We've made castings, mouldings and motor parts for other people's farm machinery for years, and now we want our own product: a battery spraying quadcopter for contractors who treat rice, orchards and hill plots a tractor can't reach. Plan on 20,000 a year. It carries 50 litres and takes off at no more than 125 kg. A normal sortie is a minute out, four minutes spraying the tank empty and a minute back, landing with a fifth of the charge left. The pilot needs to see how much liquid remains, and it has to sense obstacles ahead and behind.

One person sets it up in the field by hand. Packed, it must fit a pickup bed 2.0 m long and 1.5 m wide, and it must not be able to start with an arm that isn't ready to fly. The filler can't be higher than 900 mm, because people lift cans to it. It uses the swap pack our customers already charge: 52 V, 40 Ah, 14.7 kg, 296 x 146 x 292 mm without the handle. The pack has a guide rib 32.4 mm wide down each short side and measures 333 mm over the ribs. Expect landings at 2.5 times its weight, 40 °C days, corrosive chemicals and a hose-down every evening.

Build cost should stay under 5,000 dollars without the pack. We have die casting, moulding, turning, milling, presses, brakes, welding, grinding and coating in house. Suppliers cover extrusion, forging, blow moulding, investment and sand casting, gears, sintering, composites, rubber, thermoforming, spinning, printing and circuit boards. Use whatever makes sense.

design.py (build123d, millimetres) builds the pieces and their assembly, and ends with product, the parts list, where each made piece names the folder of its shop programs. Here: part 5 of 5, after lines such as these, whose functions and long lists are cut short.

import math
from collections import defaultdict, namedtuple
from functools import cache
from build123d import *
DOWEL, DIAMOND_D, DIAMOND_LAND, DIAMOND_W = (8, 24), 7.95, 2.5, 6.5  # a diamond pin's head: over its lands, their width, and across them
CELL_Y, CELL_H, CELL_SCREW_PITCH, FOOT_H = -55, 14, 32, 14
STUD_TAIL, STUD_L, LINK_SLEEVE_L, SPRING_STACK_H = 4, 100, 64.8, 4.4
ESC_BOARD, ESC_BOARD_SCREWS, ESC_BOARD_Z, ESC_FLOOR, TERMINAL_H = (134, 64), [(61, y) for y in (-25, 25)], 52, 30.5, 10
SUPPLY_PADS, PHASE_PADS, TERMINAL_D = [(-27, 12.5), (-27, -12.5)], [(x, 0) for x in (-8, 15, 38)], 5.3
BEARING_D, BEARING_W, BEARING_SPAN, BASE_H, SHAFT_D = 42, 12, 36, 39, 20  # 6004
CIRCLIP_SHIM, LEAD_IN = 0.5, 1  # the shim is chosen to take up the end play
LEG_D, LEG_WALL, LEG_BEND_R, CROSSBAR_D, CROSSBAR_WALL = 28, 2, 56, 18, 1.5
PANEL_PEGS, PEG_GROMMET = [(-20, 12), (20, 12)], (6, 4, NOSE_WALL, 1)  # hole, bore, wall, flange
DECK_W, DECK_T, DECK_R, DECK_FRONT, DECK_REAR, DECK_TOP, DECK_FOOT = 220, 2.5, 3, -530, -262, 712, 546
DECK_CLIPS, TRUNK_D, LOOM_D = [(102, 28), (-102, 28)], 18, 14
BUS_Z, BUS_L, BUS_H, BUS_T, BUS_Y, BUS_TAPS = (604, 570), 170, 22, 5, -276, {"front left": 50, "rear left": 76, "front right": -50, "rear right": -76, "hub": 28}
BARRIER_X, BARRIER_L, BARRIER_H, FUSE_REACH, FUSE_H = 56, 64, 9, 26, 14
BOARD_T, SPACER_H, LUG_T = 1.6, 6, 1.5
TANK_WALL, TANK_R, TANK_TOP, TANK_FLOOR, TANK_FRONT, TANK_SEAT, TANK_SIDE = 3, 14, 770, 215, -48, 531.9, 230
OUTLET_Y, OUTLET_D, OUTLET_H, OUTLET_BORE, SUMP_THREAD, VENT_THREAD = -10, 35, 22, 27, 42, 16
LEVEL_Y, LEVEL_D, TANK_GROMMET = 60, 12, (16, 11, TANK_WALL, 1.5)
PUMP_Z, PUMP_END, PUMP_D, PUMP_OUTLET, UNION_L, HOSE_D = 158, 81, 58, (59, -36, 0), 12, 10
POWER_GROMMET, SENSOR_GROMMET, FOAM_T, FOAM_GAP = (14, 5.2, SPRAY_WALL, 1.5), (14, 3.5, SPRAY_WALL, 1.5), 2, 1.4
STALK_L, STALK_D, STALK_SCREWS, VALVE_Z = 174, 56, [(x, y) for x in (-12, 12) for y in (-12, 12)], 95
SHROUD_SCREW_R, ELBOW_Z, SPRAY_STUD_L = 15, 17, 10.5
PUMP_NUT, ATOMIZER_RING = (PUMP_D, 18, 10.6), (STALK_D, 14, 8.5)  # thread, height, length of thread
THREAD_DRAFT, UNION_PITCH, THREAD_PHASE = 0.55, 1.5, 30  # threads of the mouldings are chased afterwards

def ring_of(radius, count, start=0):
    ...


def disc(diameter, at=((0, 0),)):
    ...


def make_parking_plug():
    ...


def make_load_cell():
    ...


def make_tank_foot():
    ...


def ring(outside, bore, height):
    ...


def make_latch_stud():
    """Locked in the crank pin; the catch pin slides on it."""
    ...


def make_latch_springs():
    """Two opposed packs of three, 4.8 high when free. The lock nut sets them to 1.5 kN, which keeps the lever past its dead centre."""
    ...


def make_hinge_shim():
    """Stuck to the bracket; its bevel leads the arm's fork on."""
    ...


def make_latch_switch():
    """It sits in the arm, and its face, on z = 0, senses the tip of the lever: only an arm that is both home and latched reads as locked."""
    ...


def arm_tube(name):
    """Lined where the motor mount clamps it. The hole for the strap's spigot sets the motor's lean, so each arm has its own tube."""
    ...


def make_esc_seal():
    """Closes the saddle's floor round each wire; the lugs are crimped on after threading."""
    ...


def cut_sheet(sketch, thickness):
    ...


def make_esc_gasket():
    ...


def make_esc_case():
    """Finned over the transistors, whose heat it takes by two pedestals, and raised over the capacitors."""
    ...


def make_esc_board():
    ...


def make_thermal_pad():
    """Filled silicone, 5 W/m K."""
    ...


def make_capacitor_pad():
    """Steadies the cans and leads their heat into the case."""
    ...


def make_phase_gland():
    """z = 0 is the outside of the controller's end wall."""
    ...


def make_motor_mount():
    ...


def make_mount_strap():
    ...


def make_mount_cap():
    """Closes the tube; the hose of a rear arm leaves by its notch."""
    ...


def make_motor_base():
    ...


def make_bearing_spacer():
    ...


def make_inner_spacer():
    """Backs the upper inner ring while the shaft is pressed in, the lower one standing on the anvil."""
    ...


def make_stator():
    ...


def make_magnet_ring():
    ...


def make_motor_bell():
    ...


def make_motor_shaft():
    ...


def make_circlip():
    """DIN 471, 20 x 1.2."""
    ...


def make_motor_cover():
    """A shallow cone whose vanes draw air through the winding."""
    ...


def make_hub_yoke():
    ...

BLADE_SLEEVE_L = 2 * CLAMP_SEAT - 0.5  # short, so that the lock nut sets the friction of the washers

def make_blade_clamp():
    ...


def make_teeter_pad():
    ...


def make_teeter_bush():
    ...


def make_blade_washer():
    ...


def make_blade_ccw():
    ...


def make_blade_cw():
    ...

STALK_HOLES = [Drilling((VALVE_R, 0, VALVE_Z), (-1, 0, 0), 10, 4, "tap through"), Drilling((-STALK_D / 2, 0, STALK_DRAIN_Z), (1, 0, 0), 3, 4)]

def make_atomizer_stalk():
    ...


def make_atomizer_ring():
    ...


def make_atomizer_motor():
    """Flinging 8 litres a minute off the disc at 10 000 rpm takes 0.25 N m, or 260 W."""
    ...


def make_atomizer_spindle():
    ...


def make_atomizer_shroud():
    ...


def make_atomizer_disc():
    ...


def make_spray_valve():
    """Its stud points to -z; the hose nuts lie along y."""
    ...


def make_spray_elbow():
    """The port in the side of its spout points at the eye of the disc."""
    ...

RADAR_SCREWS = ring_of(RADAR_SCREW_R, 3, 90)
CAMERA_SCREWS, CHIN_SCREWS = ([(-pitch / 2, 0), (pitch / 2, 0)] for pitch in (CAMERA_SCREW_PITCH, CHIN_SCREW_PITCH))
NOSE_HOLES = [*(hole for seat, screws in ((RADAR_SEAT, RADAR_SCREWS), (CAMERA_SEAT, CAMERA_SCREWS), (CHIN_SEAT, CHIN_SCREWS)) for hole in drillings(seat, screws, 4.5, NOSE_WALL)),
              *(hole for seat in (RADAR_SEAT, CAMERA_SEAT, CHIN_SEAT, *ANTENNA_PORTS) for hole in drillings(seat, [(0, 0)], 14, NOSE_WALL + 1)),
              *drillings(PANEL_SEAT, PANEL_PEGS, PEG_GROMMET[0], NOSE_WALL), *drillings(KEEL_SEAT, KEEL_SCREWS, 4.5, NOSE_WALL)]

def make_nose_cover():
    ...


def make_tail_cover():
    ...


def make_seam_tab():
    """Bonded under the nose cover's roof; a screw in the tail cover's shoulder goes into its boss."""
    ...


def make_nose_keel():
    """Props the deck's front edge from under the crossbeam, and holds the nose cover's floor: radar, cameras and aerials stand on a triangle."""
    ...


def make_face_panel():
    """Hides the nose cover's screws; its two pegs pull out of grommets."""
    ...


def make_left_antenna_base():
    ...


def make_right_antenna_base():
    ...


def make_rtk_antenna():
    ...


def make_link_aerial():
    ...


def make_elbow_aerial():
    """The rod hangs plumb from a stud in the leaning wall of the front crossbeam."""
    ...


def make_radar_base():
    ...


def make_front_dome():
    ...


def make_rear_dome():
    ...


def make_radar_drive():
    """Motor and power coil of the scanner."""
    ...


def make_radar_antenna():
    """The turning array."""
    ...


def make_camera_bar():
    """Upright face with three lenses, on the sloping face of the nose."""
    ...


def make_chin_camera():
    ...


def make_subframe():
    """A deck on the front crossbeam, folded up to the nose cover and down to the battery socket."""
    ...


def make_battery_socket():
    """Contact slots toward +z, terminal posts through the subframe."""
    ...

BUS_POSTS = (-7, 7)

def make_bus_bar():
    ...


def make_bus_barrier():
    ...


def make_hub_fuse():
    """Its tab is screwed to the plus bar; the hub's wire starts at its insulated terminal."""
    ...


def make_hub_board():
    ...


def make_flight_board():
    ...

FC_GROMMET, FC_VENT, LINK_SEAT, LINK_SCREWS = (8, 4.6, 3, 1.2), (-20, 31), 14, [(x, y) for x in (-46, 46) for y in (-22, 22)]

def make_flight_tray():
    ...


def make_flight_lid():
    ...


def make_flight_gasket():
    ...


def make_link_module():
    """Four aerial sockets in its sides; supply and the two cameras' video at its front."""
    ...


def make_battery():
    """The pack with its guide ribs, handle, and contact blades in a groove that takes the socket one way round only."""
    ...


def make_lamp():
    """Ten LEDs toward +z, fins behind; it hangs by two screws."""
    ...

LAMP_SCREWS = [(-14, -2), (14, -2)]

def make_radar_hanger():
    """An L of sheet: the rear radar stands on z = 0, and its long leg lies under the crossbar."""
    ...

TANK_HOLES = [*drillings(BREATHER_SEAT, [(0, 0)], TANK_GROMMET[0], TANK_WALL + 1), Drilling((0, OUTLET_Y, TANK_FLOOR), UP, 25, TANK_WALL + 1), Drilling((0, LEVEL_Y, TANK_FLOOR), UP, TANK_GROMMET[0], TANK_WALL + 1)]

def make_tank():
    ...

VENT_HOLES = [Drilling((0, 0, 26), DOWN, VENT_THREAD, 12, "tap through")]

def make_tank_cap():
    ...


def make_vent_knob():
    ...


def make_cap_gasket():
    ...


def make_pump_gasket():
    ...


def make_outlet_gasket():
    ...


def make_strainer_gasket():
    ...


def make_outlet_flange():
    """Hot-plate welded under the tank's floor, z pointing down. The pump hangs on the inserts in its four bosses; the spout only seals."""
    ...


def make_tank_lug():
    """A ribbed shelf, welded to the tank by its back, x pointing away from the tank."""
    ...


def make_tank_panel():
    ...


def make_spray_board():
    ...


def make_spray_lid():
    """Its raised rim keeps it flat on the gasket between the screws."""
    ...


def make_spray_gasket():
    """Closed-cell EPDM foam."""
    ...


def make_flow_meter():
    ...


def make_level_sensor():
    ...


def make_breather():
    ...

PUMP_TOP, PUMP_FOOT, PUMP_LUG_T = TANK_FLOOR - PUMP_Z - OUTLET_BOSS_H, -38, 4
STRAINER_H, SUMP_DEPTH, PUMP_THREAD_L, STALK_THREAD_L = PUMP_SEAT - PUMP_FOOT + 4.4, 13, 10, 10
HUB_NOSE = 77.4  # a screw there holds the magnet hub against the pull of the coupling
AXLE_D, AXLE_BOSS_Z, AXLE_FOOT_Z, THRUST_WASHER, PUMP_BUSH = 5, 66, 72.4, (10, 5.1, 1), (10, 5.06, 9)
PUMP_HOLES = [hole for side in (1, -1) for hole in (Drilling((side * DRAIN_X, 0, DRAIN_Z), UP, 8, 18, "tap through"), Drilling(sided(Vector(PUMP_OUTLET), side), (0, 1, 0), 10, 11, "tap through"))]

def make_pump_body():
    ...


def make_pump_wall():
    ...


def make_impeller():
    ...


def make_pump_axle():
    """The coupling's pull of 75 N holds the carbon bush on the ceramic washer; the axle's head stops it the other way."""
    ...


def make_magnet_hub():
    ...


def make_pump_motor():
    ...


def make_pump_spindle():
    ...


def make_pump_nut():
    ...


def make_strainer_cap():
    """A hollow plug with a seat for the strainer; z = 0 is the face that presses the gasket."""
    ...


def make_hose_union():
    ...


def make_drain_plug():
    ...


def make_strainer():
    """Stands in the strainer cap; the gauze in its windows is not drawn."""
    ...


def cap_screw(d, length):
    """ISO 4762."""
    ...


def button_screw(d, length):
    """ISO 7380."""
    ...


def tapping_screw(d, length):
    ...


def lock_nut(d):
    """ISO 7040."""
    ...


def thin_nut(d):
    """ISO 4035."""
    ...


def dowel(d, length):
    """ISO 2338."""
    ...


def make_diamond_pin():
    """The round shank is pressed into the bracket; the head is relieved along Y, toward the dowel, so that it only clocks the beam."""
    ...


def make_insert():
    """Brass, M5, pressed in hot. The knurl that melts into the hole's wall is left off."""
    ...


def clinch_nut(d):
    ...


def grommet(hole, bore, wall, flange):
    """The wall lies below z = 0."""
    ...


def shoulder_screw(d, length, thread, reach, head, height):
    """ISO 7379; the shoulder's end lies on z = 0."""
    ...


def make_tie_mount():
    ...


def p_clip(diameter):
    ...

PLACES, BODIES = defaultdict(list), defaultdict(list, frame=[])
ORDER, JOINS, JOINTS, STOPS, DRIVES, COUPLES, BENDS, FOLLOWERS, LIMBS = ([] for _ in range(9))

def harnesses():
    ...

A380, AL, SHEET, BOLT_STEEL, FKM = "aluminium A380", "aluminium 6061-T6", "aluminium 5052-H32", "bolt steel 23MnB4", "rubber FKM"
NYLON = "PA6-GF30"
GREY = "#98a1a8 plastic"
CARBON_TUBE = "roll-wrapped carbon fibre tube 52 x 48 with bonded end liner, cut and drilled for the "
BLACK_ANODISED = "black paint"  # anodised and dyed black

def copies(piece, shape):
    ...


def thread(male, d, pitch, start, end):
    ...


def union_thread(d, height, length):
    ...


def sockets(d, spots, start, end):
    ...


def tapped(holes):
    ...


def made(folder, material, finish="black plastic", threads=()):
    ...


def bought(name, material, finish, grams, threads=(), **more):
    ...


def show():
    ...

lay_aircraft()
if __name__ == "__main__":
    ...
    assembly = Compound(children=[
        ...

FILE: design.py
        *copies("ESC case", make_esc_case()),  # ESC case
        *copies("ESC board", make_esc_board()),  # ESC board
        *copies("ESC seal", make_esc_seal()),  # ESC seal
        *copies("ESC gasket", make_esc_gasket()),  # ESC gasket
        *copies("Thermal pad", make_thermal_pad()),  # Thermal pad
        *copies("Capacitor pad", make_capacitor_pad()),  # Capacitor pad
        *copies("Motor mount", make_motor_mount()),  # Motor mount
        *copies("Mount strap", make_mount_strap()),  # Mount strap
        *copies("Mount cap", make_mount_cap()),  # Mount cap
        *copies("Motor base", make_motor_base()),  # Motor base
        *copies("Bearing spacer", make_bearing_spacer()),  # Bearing spacer
        *copies("Inner spacer", make_inner_spacer()),  # Inner spacer
        *copies("Motor bell", make_motor_bell()),  # Motor bell
        *copies("Motor shaft", make_motor_shaft()),  # Motor shaft
        *copies("Motor cover", make_motor_cover()),  # Motor cover
        *copies("Hub yoke", make_hub_yoke()),  # Hub yoke
        *copies("Blade clamp", make_blade_clamp()),  # Blade clamp
        *copies("Teeter pad", make_teeter_pad()),  # Teeter pad
        *copies("Blade washer", make_blade_washer()),  # Blade washer
        *copies("Blade CCW", make_blade_ccw()),  # Blade CCW
        *copies("Blade CW", make_blade_cw()),  # Blade CW
        *copies("Atomizer stalk", make_atomizer_stalk()),  # Atomizer stalk
        *copies("Atomizer ring", make_atomizer_ring()),  # Atomizer ring
        *copies("Atomizer shroud", make_atomizer_shroud()),  # Atomizer shroud
        *copies("Atomizer disc", make_atomizer_disc()),  # Atomizer disc
        *copies("Nose cover", make_nose_cover()),  # Nose cover
        *copies("Tail cover", make_tail_cover()),  # Tail cover
        *copies("Seam tab", make_seam_tab()),  # Seam tab
        *copies("Face panel", make_face_panel()),  # Face panel
        *copies("Left antenna base", make_left_antenna_base()),  # Left antenna base
        *copies("Right antenna base", make_right_antenna_base()),  # Right antenna base
        *copies("Radar base", make_radar_base()),  # Radar base
        *copies("Front dome", make_front_dome()),  # Front dome
        *copies("Rear dome", make_rear_dome()),  # Rear dome
        *copies("Subframe", make_subframe()),  # Subframe
        *copies("Nose keel", make_nose_keel()),  # Nose keel
        *copies("Bus bar", make_bus_bar()),  # Bus bar
        *copies("Bus barrier", make_bus_barrier()),  # Bus barrier
        *copies("Hub board", make_hub_board()),  # Hub board
        *copies("Flight board", make_flight_board()),  # Flight board
        *copies("Flight tray", make_flight_tray()),  # Flight tray
        *copies("Flight lid", make_flight_lid()),  # Flight lid
        *copies("Flight gasket", make_flight_gasket()),  # Flight gasket
        *copies("Radar hanger", make_radar_hanger()),  # Radar hanger
        *copies("Tank", make_tank()),  # Tank
        *copies("Tank cap", make_tank_cap()),  # Tank cap
        *copies("Vent knob", make_vent_knob()),  # Vent knob

        *copies("Cap gasket", make_cap_gasket()),  # Cap gasket
        *copies("Pump gasket", make_pump_gasket()),  # Pump gasket
        *copies("Outlet gasket", make_outlet_gasket()),  # Outlet gasket
        *copies("Strainer gasket", make_strainer_gasket()),  # Strainer gasket
        *copies("Tank lug", make_tank_lug()),  # Tank lug
        *copies("Outlet flange", make_outlet_flange()),  # Outlet flange
        *copies("Tank panel", make_tank_panel()),  # Tank panel
        *copies("Spray board", make_spray_board()),  # Spray board
        *copies("Spray lid", make_spray_lid()),  # Spray lid
        *copies("Spray gasket", make_spray_gasket()),  # Spray gasket
        *copies("Pump body", make_pump_body()),  # Pump body
        *copies("Pump wall", make_pump_wall()),  # Pump wall
        *copies("Impeller", make_impeller()),  # Impeller
        *copies("Magnet hub", make_magnet_hub()),  # Magnet hub
        *copies("Pump nut", make_pump_nut()),  # Pump nut
        *copies("Strainer cap", make_strainer_cap()),  # Strainer cap
        *copies("Strainer", make_strainer()),  # Strainer
        *copies("Load cell", make_load_cell()),  # Load cell
        *copies("Tank foot", make_tank_foot()),  # Tank foot
        *copies("Hinge shim", make_hinge_shim()),  # Hinge shim
        *copies("Large washer", ring(18, 6.4, 1.6)),  # Large washer
        *copies("Wave washer", ring(16, 8.4, 0.5)),  # Wave washer
        *copies("Latch stud", make_latch_stud()),  # Latch stud
        *copies("Link sleeve", ring(8, 6.2, LINK_SLEEVE_L)),  # Link sleeve
        *copies("Latch springs", make_latch_springs()),  # Latch springs
        *copies("Lever screw", shoulder_screw(8, 12, 6, 11, 13, 5.5)),  # Lever screw
        *copies("Latch switch", make_latch_switch()),  # Latch switch
        *copies("Front left arm tube", arm_tube("front left")),  # Front left arm tube
        *copies("Front right arm tube", arm_tube("front right")),  # Front right arm tube
        *copies("Rear left arm tube", arm_tube("rear left")),  # Rear left arm tube
        *copies("Rear right arm tube", arm_tube("rear right")),  # Rear right arm tube
        *copies("Stator", make_stator()),  # Stator
        *copies("Magnet ring", make_magnet_ring()),  # Magnet ring
        *copies("Bearing inner ring", ring(27, SHAFT_D, BEARING_W)),  # Bearing inner ring
        *copies("Bearing outer ring", ring(BEARING_D, 27.6, BEARING_W)),  # Bearing outer ring
        *copies("Circlip", make_circlip()),  # Circlip
        *copies("Circlip shim", ring(26, SHAFT_D + 0.1, CIRCLIP_SHIM)),  # Circlip shim
        *copies("Teeter bush", make_teeter_bush()),  # Teeter bush
        *copies("Teeter pin", shoulder_screw(10, 50, 8, 13, 16, 7)),  # Teeter pin
        *copies("Blade sleeve", ring(14, 8.2, BLADE_SLEEVE_L)),  # Blade sleeve
        *copies("Atomizer motor", make_atomizer_motor()),  # Atomizer motor
        *copies("Atomizer spindle", make_atomizer_spindle()),  # Atomizer spindle
        *copies("Spray valve", make_spray_valve()),  # Spray valve
        *copies("Spray elbow", make_spray_elbow()),  # Spray elbow
        *copies("RTK antenna", make_rtk_antenna()),  # RTK antenna
        *copies("Link aerial", make_link_aerial()),  # Link aerial
        *copies("Elbow aerial", make_elbow_aerial()),  # Elbow aerial
        *copies("Phase gland", make_phase_gland()),  # Phase gland
        *copies("ESC terminal", ring(10, TERMINAL_D, TERMINAL_H)),  # ESC terminal
        *copies("Breather", make_breather()),  # Breather
        *copies("Drain plug", make_drain_plug()),  # Drain plug
        *copies("Hose union", make_hose_union()),  # Hose union
        *copies("Tank grommet", grommet(*TANK_GROMMET)),  # Tank grommet
        *copies("Peg grommet", grommet(*PEG_GROMMET)),  # Peg grommet
        *copies("Power grommet", grommet(*POWER_GROMMET)),  # Power grommet
        *copies("Sensor grommet", grommet(*SENSOR_GROMMET)),  # Sensor grommet
        *copies("Vent patch", cut_sheet(disc(10), 0.3)),  # Vent patch
        *copies("Flight grommet", grommet(*FC_GROMMET)),  # Flight grommet
        *copies("Washer M3", ring(7, 3.2, 0.5)),  # Washer M3
        *copies("Washer M6", ring(12, 6.4, 1.6)),  # Washer M6
        *copies("Parking plug", make_parking_plug()),  # Parking plug
        *copies("Radar drive", make_radar_drive()),  # Radar drive
        *copies("Radar antenna", make_radar_antenna()),  # Radar antenna
        *copies("Camera bar", make_camera_bar()),  # Camera bar
        *copies("Chin camera", make_chin_camera()),  # Chin camera
        *copies("Link module", make_link_module()),  # Link module
        *copies("Battery socket", make_battery_socket()),  # Battery socket
        *copies("Hub fuse", make_hub_fuse()),  # Hub fuse
        *copies("Battery", make_battery()),  # Battery
        *copies("Lamp", make_lamp()),  # Lamp
        *copies("Board spacer", ring(6, 3.2, SPACER_H)),  # Board spacer
        *copies("Flow meter", make_flow_meter()),  # Flow meter
        *copies("Level sensor", make_level_sensor()),  # Level sensor
        *copies("Pump motor", make_pump_motor()),  # Pump motor
        *copies("Pump spindle", make_pump_spindle()),  # Pump spindle
        *copies("Coupling magnet", ring(36, 11.1, 5)),  # Coupling magnet
        *copies("Thrust washer", ring(*THRUST_WASHER)),  # Thrust washer
        *copies("Pump bush", ring(*PUMP_BUSH)),  # Pump bush
        *copies("Pump axle", make_pump_axle()),  # Pump axle
        *copies("Tie mount", make_tie_mount()),  # Tie mount
        *copies("Trunk clip", p_clip(TRUNK_D)),  # Trunk clip
        *copies("Loom clip", p_clip(LOOM_D)),  # Loom clip
        *copies("Hose clip", p_clip(HOSE_D)),  # Hose clip
        *copies("Crossbar clip", p_clip(CROSSBAR_D)),  # Crossbar clip
        *copies("Screw M5x12", cap_screw(5, 12)),  # Screw M5x12
        *copies("Screw M5x16", cap_screw(5, 16)),  # Screw M5x16
        *copies("Screw M6x12", cap_screw(6, 12)),  # Screw M6x12
        *copies("Screw M8x25", cap_screw(8, 25)),  # Screw M8x25
        *copies("Dowel 8x24", dowel(*DOWEL)),  # Dowel 8x24
        *copies("Diamond pin", make_diamond_pin()),  # Diamond pin
        *copies("Button screw M3x6", button_screw(3, 6)),  # Button screw M3x6
        *copies("Button screw M3x8", button_screw(3, 8)),  # Button screw M3x8
        *copies("Button screw M3x12", button_screw(3, 12)),  # Button screw M3x12
        *copies("Button screw M3x16", button_screw(3, 16)),  # Button screw M3x16
        *copies("Button screw M4x8", button_screw(4, 8)),  # Button screw M4x8
        *copies("Button screw M4x10", button_screw(4, 10)),  # Button screw M4x10
        *copies("Button screw M4x12", button_screw(4, 12)),  # Button screw M4x12
        *copies("Button screw M4x14", button_screw(4, 14)),  # Button screw M4x14
        *copies("Button screw M4x30", button_screw(4, 30)),  # Button screw M4x30
        *copies("Button screw M4x40", button_screw(4, 40)),  # Button screw M4x40
        *copies("Button screw M5x8", button_screw(5, 8)),  # Button screw M5x8
        *copies("Button screw M5x20", button_screw(5, 20)),  # Button screw M5x20
        *copies("Button screw M5x45", button_screw(5, 45)),  # Button screw M5x45
        *copies("Button screw M6x16", button_screw(6, 16)),  # Button screw M6x16
        *copies("Button screw M6x35", button_screw(6, 35)),  # Button screw M6x35
        *copies("Button screw M8x40", button_screw(8, 40)),  # Button screw M8x40
        *copies("Tapping screw 2.9x9.5", tapping_screw(2.9, 9.5)),  # Tapping screw 2.9x9.5
        *copies("Tapping screw 2.9x13", tapping_screw(2.9, 13)),  # Tapping screw 2.9x13
        *copies("Tapping screw 3.5x13", tapping_screw(3.5, 13)),  # Tapping screw 3.5x13
        *copies("Lock nut M4", lock_nut(4)),  # Lock nut M4
        *copies("Lock nut M5", lock_nut(5)),  # Lock nut M5
        *copies("Lock nut M6", lock_nut(6)),  # Lock nut M6
        *copies("Lock nut M8", lock_nut(8)),  # Lock nut M8
        *copies("Thin nut M10", thin_nut(10)),  # Thin nut M10
        *copies("Clinch nut M3", clinch_nut(3)),  # Clinch nut M3
        *copies("Clinch nut M4", clinch_nut(4)),  # Clinch nut M4
        *copies("Clinch nut M5", clinch_nut(5)),  # Clinch nut M5
        *copies("Insert M5", make_insert()),  # Insert M5
    ])

    product = {
        "name": "Agricultural spraying quadcopter, 50 L",
        "yearly": 20000,
        "pieces": {
            "Front bracket": made("front_bracket", "aluminium 7075-T73", "black paint"),
            "Rear bracket": made("rear_bracket", "aluminium 7075-T73", "black paint"),
            "Front crossbeam": made("front_crossbeam", AL, BLACK_ANODISED),
            "Rear crossbeam": made("rear_crossbeam", AL, BLACK_ANODISED),
            "Left side beam": made("left_side_beam", AL, BLACK_ANODISED),
            "Right side beam": made("right_side_beam", AL, BLACK_ANODISED),
            "Front beam block": made("front_beam_block", AL, "aluminium"),
            "Rear beam block": made("rear_beam_block", AL, "aluminium"),
            "Clip pad": made("clip_pad", "rubber EPDM", "black rubber"),
            "Cable seal": made("cable_seal", "rubber EPDM", "black rubber"),
            "Tank cradle": made("tank_cradle", AL, BLACK_ANODISED),
            "Front arm clip": made("front_arm_clip", NYLON),
            "Rear arm clip": made("rear_arm_clip", NYLON),
            "Cable duct": made("cable_duct", "PVC"),
            "Battery rail": made("battery_rail", NYLON),
            "Battery guide": made("battery_guide", NYLON),
            "Front cell pad": made("front_cell_pad", AL, BLACK_ANODISED),
            "Rear cell pad": made("rear_cell_pad", AL, BLACK_ANODISED),
            "Front leg socket": made("front_leg_socket", A380, "black paint"),
            "Rear leg socket": made("rear_leg_socket", A380, "black paint"),
            "Left leg": made("left_leg", AL, "black paint"),
            "Right leg": made("right_leg", AL, "black paint"),
            "Front tee A": made("front_tee_a", NYLON),
            "Front tee B": made("front_tee_b", NYLON),
            "Rear tee A": made("rear_tee_a", NYLON),
            "Rear tee B": made("rear_tee_b", NYLON),
            "Front crossbar": made("front_crossbar", AL, "black paint"),
            "Rear crossbar": made("rear_crossbar", AL, "black paint"),
            "Foot guard": made("foot_guard", "PA6"),
            "Arm root": made("arm_root", A380, "black paint"),
            "Arm pivot": made("arm_pivot", BOLT_STEEL, "zinc steel"),
            "Latch lever": made("latch_lever", A380, "black paint"),
            "Latch pin": made("latch_pin", BOLT_STEEL, "zinc steel"),
            "Catch pin": made("catch_pin", BOLT_STEEL, "zinc steel"),
            "Arm collar": made("arm_collar", "PA6"),
            "ESC saddle": made("esc_saddle", NYLON),
            "ESC strap": made("esc_strap", NYLON),
            "ESC case": made("esc_case", A380, "#7f898f paint"),
            "ESC board": made("esc_board", "FR4", "green paint"),
            "ESC seal": made("esc_seal", "rubber EPDM", "black rubber"),
            "ESC gasket": made("esc_gasket", "silicone", "black rubber"),
            "Thermal pad": made("thermal_pad", "silicone", "grey rubber"),
            "Capacitor pad": made("capacitor_pad", "silicone", "grey rubber"),
            "Motor mount": made("motor_mount", A380, "black paint"),
            "Mount strap": made("mount_strap", A380, "black paint"),
            "Mount cap": made("mount_cap", NYLON),
            "Motor base": made("motor_base", A380, "black paint"),
            "Bearing spacer": made("bearing_spacer", AL, "aluminium"),
            "Inner spacer": made("inner_spacer", AL, "aluminium"),
            "Motor bell": made("motor_bell", A380, "black paint"),
            "Motor shaft": made("motor_shaft", "stainless steel 420", "steel"),
            "Motor cover": made("motor_cover", NYLON, "#dde0e4 plastic"),
            "Hub yoke": made("hub_yoke", A380, "black paint"),
            "Blade clamp": made("blade_clamp", AL, BLACK_ANODISED),
            "Teeter pad": made("teeter_pad", "rubber EPDM", "black rubber"),
            "Blade washer": made("blade_washer", "PET"),
            "Blade CCW": made("blade_ccw", "PA6-CF40", "#465262 plastic"),
            "Blade CW": made("blade_cw", "PA6-CF40", "#465262 plastic"),
            "Atomizer stalk": made("atomizer_stalk", NYLON, "black plastic", [*tapped(STALK_HOLES), thread(True, STALK_D, UNION_PITCH, (0, 0, STALK_L), (0, 0, STALK_L - STALK_THREAD_L))]),
            "Atomizer ring": made("atomizer_ring", NYLON, "#e8552d plastic", [union_thread(*ATOMIZER_RING)]),
            "Atomizer shroud": made("atomizer_shroud", A380, "black paint"),
            "Atomizer disc": made("atomizer_disc", "acetal (POM)"),
            "Nose cover": made("nose_cover", "ASA", GREY),
            "Tail cover": made("tail_cover", "ASA", GREY),
            "Seam tab": made("seam_tab", "ASA", GREY),
            "Face panel": made("face_panel", "ASA", GREY),
            "Left antenna base": made("left_antenna_base", "ASA", GREY),
            "Right antenna base": made("right_antenna_base", "ASA", GREY),
            "Radar base": made("radar_base", A380, "#363e48 paint"),
            "Front dome": made("front_dome", "ASA", GREY),
            "Rear dome": made("rear_dome", "ASA", GREY),
            "Subframe": made("subframe", SHEET, "aluminium"),
            "Nose keel": made("nose_keel", AL, "aluminium"),
            "Bus bar": made("bus_bar", "copper", "tin"),
            "Bus barrier": made("bus_barrier", "PVC"),
            "Hub board": made("hub_board", "FR4", "green paint"),
            "Flight board": made("flight_board", "FR4", "green paint"),
            "Flight tray": made("flight_tray", A380, "aluminium"),
            "Flight lid": made("flight_lid", A380, "aluminium"),
            "Flight gasket": made("flight_gasket", "silicone", "black rubber"),
            "Radar hanger": made("radar_hanger", SHEET, BLACK_ANODISED),
            "Tank": made("tank", "HDPE", "white plastic", tapped(TANK_HOLES)),
            "Tank cap": made("tank_cap", "PP", "#7d8d99 plastic", tapped(VENT_HOLES)),
            "Vent knob": made("vent_knob", "PP", "#e8452d plastic", [thread(True, VENT_THREAD, 2, (0, 0, -3), (0, 0, -12))]),
            "Cap gasket": made("cap_gasket", FKM, "black rubber"),
            "Pump gasket": made("pump_gasket", FKM, "black rubber"),
            "Outlet gasket": made("outlet_gasket", FKM, "black rubber"),
            "Strainer gasket": made("strainer_gasket", FKM, "black rubber"),
            "Tank lug": made("tank_lug", "HDPE", "white plastic"),
            "Outlet flange": made("outlet_flange", "HDPE", "white plastic"),
            "Tank panel": made("tank_panel", "HDPE", "white plastic"),
            "Spray board": made("spray_board", "FR4", "green paint"),
            "Spray lid": made("spray_lid", "PP-GF30"),
            "Spray gasket": made("spray_gasket", "foam", "black rubber"),
            "Pump body": made("pump_body", "PP-GF30", "black plastic", [thread(False, SUMP_THREAD, UNION_PITCH, (0, 0, PUMP_FOOT), (0, 0, PUMP_FOOT + SUMP_DEPTH)),
                                                                    *(thread(True, PUMP_D, UNION_PITCH, (side * PUMP_END, 0, 0), (side * (PUMP_END - PUMP_THREAD_L), 0, 0)) for side in (1, -1)),
                                                                    *tapped(PUMP_HOLES)]),
            "Pump wall": made("pump_wall", "PPS-GF40"),
            "Impeller": made("impeller", "PPS-GF40", "beige plastic"),
            "Magnet hub": made("magnet_hub", NYLON),
            "Pump nut": made("pump_nut", "PP-GF30", "black plastic", [union_thread(*PUMP_NUT)]),
            "Strainer cap": made("strainer_cap", "PP-GF30", "black plastic", [thread(True, SUMP_THREAD, UNION_PITCH, (0, 0, SUMP_DEPTH), (0, 0, 3))]),
            "Strainer": bought("sprayer cup strainer 36 x 74, 50 mesh stainless gauze on a PP cage", "PP", "white plastic", 9),
            "Load cell": bought("digital load cell 100 kg, 12 V, CAN", "aluminium", "black paint", 45, sockets(6, [(0, 0)], CELL_H, 3)),
            "Tank foot": bought("rubber buffer mount 28 x 14 M6, stud and tapped hole", "steel and rubber", "black rubber", 22, [thread(True, 6, 1, (0, 0, 0), (0, 0, -8)), *sockets(6, [(0, 0)], FOOT_H, 4)]),
            "Hinge shim": bought("self-adhesive acetal thrust washer 12.6 x 26 x 0.5, bevelled", "acetal", "white plastic", 0.3),
            "Large washer": bought("large washer ISO 7093 for M6", "stainless steel", "stainless steel", 2.8),
            "Wave washer": {"bought": "DIN137 M8"},
            "Latch stud": bought("threaded stud DIN 976 M6 x 100, stainless A2-70", "stainless steel", "stainless steel", 18, [thread(True, 6, 1, (0, 0, -STUD_TAIL), (0, 0, STUD_L - STUD_TAIL))]),
            "Link sleeve": bought("spacer sleeve 6.2 x 8 x 64.8, aluminium", "aluminium", "aluminium", 3.5),
            "Latch springs": bought("stack of six disc springs DIN 2093 A 12.5 x 6.2 x 0.7, stainless", "stainless spring steel", "stainless steel", 3),
            "Lever screw": bought("shoulder screw 8 x 12, M6, ISO 7379, stainless", "stainless steel", "stainless steel", 12.3, [thread(True, 6, 1, (0, 0, 0), (0, 0, -11))]),
            "Latch switch": bought("inductive proximity switch, smooth barrel 6.5 x 15, range 2 mm on all metals, NPN, 12 V, IP67", "stainless steel", "stainless steel", 3),
            "Front left arm tube": bought(CARBON_TUBE + "front left arm", "carbon fibre", "#2b2f35 paint", 455),
            "Front right arm tube": bought(CARBON_TUBE + "front right arm", "carbon fibre", "#2b2f35 paint", 455),
            "Rear left arm tube": bought(CARBON_TUBE + "rear left arm", "carbon fibre", "#2b2f35 paint", 455),
            "Rear right arm tube": bought(CARBON_TUBE + "rear right arm", "carbon fibre", "#2b2f35 paint", 455),
            "Stator": bought("frameless outer-rotor brushless motor 155 x 22, 65 rpm/V, 52 V, 24 N m", "electrical steel and copper", "copper", 1250),
            "Magnet ring": bought("frameless outer-rotor brushless motor 155 x 22, 65 rpm/V, 52 V, 24 N m", "steel and NdFeB", "#d3d5d8 paint", 950),
            "Bearing inner ring": {"bought": "BEARING 6004"},
            "Bearing outer ring": {"bought": "BEARING 6004"},
            "Circlip": bought("shaft circlip DIN 471 20 x 1.2, groove 19 x 1.3", "spring steel", "blackened spring steel", 1.3),
            "Circlip shim": bought("shim ring DIN 988 20 x 26 x 0.5", "steel", "steel", 0.9),
            "Teeter bush": bought("PTFE-lined plain bearing with collar, bore 10, seat 12, 7 long", "mild steel strip with sintered bronze and PTFE lining", "tin-plated steel", 2.9),
            "Teeter pin": bought("shoulder screw 10 x 50, M8, ISO 7379, 12.9", "alloy steel 12.9", "blackened steel", 45, [thread(True, 8, 1.25, (0, 0, 0), (0, 0, -13))]),
            "Blade sleeve": bought("spacer sleeve 8.2 x 14 x 15.5, stainless", "stainless steel", "stainless steel", 12.3),
            "Atomizer motor": bought("sealed brushless atomizer motor 52 V 300 W with driver", "aluminium", "black paint", 340, sockets(3, ring_of(SHROUD_SCREW_R, 3, 60), 3, -5)),
            "Atomizer spindle": bought("sealed brushless atomizer motor 52 V 300 W with driver", "stainless steel", "stainless steel", 33, [thread(True, 6, 1, (0, 0, 53), (0, 0, 42))]),
            "Spray valve": bought("anti-drip solenoid valve 12 V 3 W with hose nuts", "PP", "black plastic", 70, [thread(True, 10, 1.5, (0, 0, 0), (0, 0, -SPRAY_STUD_L))]),
            "Spray elbow": bought("swivelling hose elbow M10 with hose nut and side spout", "PP", "white plastic", 6, [thread(True, 10, 1.5, (0, 0, 0), (0, 0, -SPRAY_STUD_L))]),
            "RTK antenna": bought("RTK GNSS antenna with receiver, 12 V 1 W", "ASA", GREY, 45, [thread(True, 12, 1.75, (0, 0, 0), (0, 0, -9))]),
            "Link aerial": bought("dipole aerial 2.4 and 5.8 GHz", "ABS", "black plastic", 14, [thread(True, 6, 1, (0, 0, 0), (0, 0, -9))]),
            "Elbow aerial": bought("right-angle dipole aerial 2.4 and 5.8 GHz with swivel stud", "ABS", "black plastic", 14, [thread(True, 6, 1, (0, 0, 0), (0, 0, -13.5))]),
            "Phase gland": bought("rubber cable sleeve, bore 18.5, for a 22 mm hole", "rubber EPDM", "black rubber", 3.5),
            "ESC terminal": bought("solder-on power spacer 5.3 x 10 x 10, tinned copper, 250 A", "copper", "tin", 5),
            "Breather": bought("push-in tank breather with barbed stem", "PP", "black plastic", 12),
            "Drain plug": bought("winged drain plug M8 with sealing face", "PP", "black plastic", 2.5, [thread(True, 8, 1.25, (0, 0, 0), (0, 0, -9))]),
            "Hose union": bought("hose union M10 with sealing face and nut, for 10 mm hose", "PP", "black plastic", 3, [thread(True, 10, 1.5, (0, 0, 0), (0, 0, -10))]),
            "Tank grommet": bought("FKM rubber grommet for a 16 mm hole, 16 x 11, 3 mm wall", FKM, "black rubber", 1.7),
            "Peg grommet": bought("rubber grommet for a 6 mm hole, 6 x 4, 3 mm wall", "rubber EPDM", "black rubber", 0.2),
            "Power grommet": bought("split sealing grommet for a 14 mm hole, 14 x 5.2, 3 mm wall", "rubber EPDM", "black rubber", 1),
            "Sensor grommet": bought("split sealing grommet for a 14 mm hole, 14 x 3.5, 3 mm wall", "rubber EPDM", "black rubber", 1.1),
            "Vent patch": bought("self-adhesive vent membrane on a polyester carrier, 10 mm", "polyester", "white plastic", 0.05),
            "Flight grommet": bought("split rubber grommet for an 8 mm hole, 8 x 4.6, 3 mm wall", "rubber EPDM", "black rubber", 0.4),
            "Washer M3": {"bought": "ISO7089 M3"},
            "Washer M6": {"bought": "ISO7089 M6"},
            "Parking plug": bought("push-in parking plug for a hose union", "PP", "black plastic", 6),
            "Radar drive": bought("rotating radar scanner 12 V 8 W with motor and contactless power", "aluminium", "aluminium", 130, sockets(4, RADAR_SCREWS, 0, 10)),
            "Radar antenna": bought("rotating radar scanner 12 V 8 W with motor and contactless power", "FR4", "green paint", 140),
            "Camera bar": bought("binocular vision and pilot camera module 12 V 6 W", "aluminium", "#1c242c paint", 190, sockets(4, CAMERA_SCREWS, 0, 9)),
            "Chin camera": bought("fisheye camera module 12 V 2 W", "aluminium", "black paint", 45, sockets(4, CHIN_SCREWS, 0, 9)),
            "Link module": bought("video and control link module 2.4 and 5.8 GHz, 33 dBm, four aerial ports, two GMSL camera inputs, CAN, 12 V 10 W, IP67", "aluminium", "black paint", 140),
            "Battery socket": bought("blade battery socket 60 V 450 A, 1000 A for 10 s, two silvered blades a pole", "PBT-GF30 V0", "black plastic", 320,
                  sockets(5, [(x, z - sum(BUS_Z) / 2) for z in BUS_Z for x in BUS_POSTS], BUS_Y - DECK_REAR, BUS_Y - DECK_REAR + 10)),
            "Hub fuse": bought("bolt-on terminal fuse 25 A 80 V, breaking 3 kA", "PBT-GF30 V0", "black plastic", 18, sockets(5, [(0, FUSE_REACH)], FUSE_H - BUS_T, 0)),
            "Battery": bought("lithium battery pack 14S 52 V 40 Ah with protection, thermistor, fuse and power switch", "aluminium", "#8d9499 paint", 14700),
            "Lamp": bought("LED spotlight 52 V 25 W", "aluminium", "black paint", 170, sockets(5, LAMP_SCREWS, 0, 12)),
            "Board spacer": bought("aluminium spacer 3.2 x 6 x 6", "aluminium", "aluminium", 0.3),
            "Flow meter": bought("two-channel electromagnetic flow meter 12 V 1 W", "PP", "black plastic", 150),
            "Level sensor": bought("push-in liquid level sensor 12 V with barbed stem", "PP", "black plastic", 15),
            "Pump motor": bought("sealed brushless pump motor 52 V 140 W with driver", "aluminium", "black paint", 310),
            "Pump spindle": bought("sealed brushless pump motor 52 V 140 W with driver", "stainless steel", "stainless steel", 17.5, sockets(3, [(0, 0)], HUB_NOSE + 0.1, HUB_NOSE + 7)),
            "Coupling magnet": bought("NdFeB ring magnet 36 x 11 x 5, six poles, encapsulated", "NdFeB", "nickel", 34),
            "Thrust washer": bought("thrust washer 5 x 10 x 1, lapped alumina", "ceramic", "white plastic", 0.2),
            "Pump bush": bought("plain bearing bush 5 x 10 x 9, resin-impregnated carbon", "carbon", "black plastic", 1),
            "Pump axle": bought("headed pump axle 5 h6 x 18.6, ground alumina", "ceramic", "white plastic", 1.8),
            "Tie mount": bought("self-adhesive base for a cable tie, 19 square, black", "PA6", "black plastic", 0.7),
            "Trunk clip": bought("black nylon loop clamp, loop 18, for M5", "PA6", "black plastic", 1.5),
            "Loom clip": bought("black nylon loop clamp, loop 14, for M5", "PA6", "black plastic", 1.2),
            "Hose clip": bought("black nylon loop clamp, loop 10, for M5", "PA6", "black plastic", 1),
            "Crossbar clip": bought("stainless loop clip, loop 18, for M5", "stainless steel", "black paint", 9),
            "Screw M5x12": {"bought": "ISO4762 M5x12"},
            "Screw M5x16": {"bought": "ISO4762 M5x16"},
            "Screw M6x12": {"bought": "ISO4762 M6x12"},
            "Screw M8x25": {"bought": "ISO4762 M8x25"},
            "Dowel 8x24": {"bought": "ISO2338 8x24"},
            "Diamond pin": bought("diamond locating pin 24 long, shank 8 s6, head 7.95, hardened and ground", "stainless steel", "stainless steel", 7.5),
            "Button screw M3x6": {"bought": "ISO7380 M3x6"},
            "Button screw M3x8": {"bought": "ISO7380 M3x8"},
            "Button screw M3x12": {"bought": "ISO7380 M3x12"},
            "Button screw M3x16": {"bought": "ISO7380 M3x16"},
            "Button screw M4x8": {"bought": "ISO7380 M4x8"},
            "Button screw M4x10": {"bought": "ISO7380 M4x10"},
            "Button screw M4x12": {"bought": "ISO7380 M4x12"},
            "Button screw M4x14": {"bought": "ISO7380 M4x14"},
            "Button screw M4x30": {"bought": "ISO7380 M4x30"},
            "Button screw M4x40": {"bought": "ISO7380 M4x40"},
            "Button screw M5x8": {"bought": "ISO7380 M5x8"},
            "Button screw M5x20": {"bought": "ISO7380 M5x20"},
            "Button screw M5x45": {"bought": "ISO7380 M5x45"},
            "Button screw M6x16": {"bought": "ISO7380 M6x16"},
            "Button screw M6x35": {"bought": "ISO7380 M6x35"},
            "Button screw M8x40": {"bought": "ISO7380 M8x40"},
            "Tapping screw 2.9x9.5": {"bought": "TAPPING 2.9x9.5"},
            "Tapping screw 2.9x13": {"bought": "TAPPING 2.9x13"},
            "Tapping screw 3.5x13": {"bought": "TAPPING 3.5x13"},
            "Lock nut M4": {"bought": "ISO10511 M4"},
            "Lock nut M5": {"bought": "ISO7040 M5"},
            "Lock nut M6": {"bought": "ISO7040 M6"},
            "Lock nut M8": {"bought": "ISO7040 M8"},
            "Thin nut M10": {"bought": "ISO4035 M10"},
            "Clinch nut M3": {"bought": "CLINCH M3"},
            "Clinch nut M4": {"bought": "CLINCH M4"},
            "Clinch nut M5": {"bought": "CLINCH M5"},
            "Insert M5": {"bought": "INSERT M5x9.5"},
        },
        "bodies": BODIES, "joins": JOINS, "joints": JOINTS, "stops": STOPS, "couples": COUPLES, "bends": BENDS, "followers": FOLLOWERS, "limbs": LIMBS, "drives": DRIVES, "order": ORDER,
        "harnesses": harnesses(),
        "tools": [{"on": "Tank-1", "at": [0, 130, 590], "payload_kg": 50}],
        "carries": [{"on": ["Tank-1"], "newtons": 500}],
        "balances": True,
        "show": show(),
        "spec": {"grams": 60000, "volts": 52, "size": [None, None, 965],  # the mass is an estimate
                 "flows": [{"of": "water", "bar": 1, "in": [0, OUTLET_Y, TANK_FLOOR], "out": [side * PUMP_OUTLET[0], OUTLET_Y + PUMP_OUTLET[1] - UNION_L + 2, PUMP_Z], "bore": 2} for side in (1, -1)]},
    }
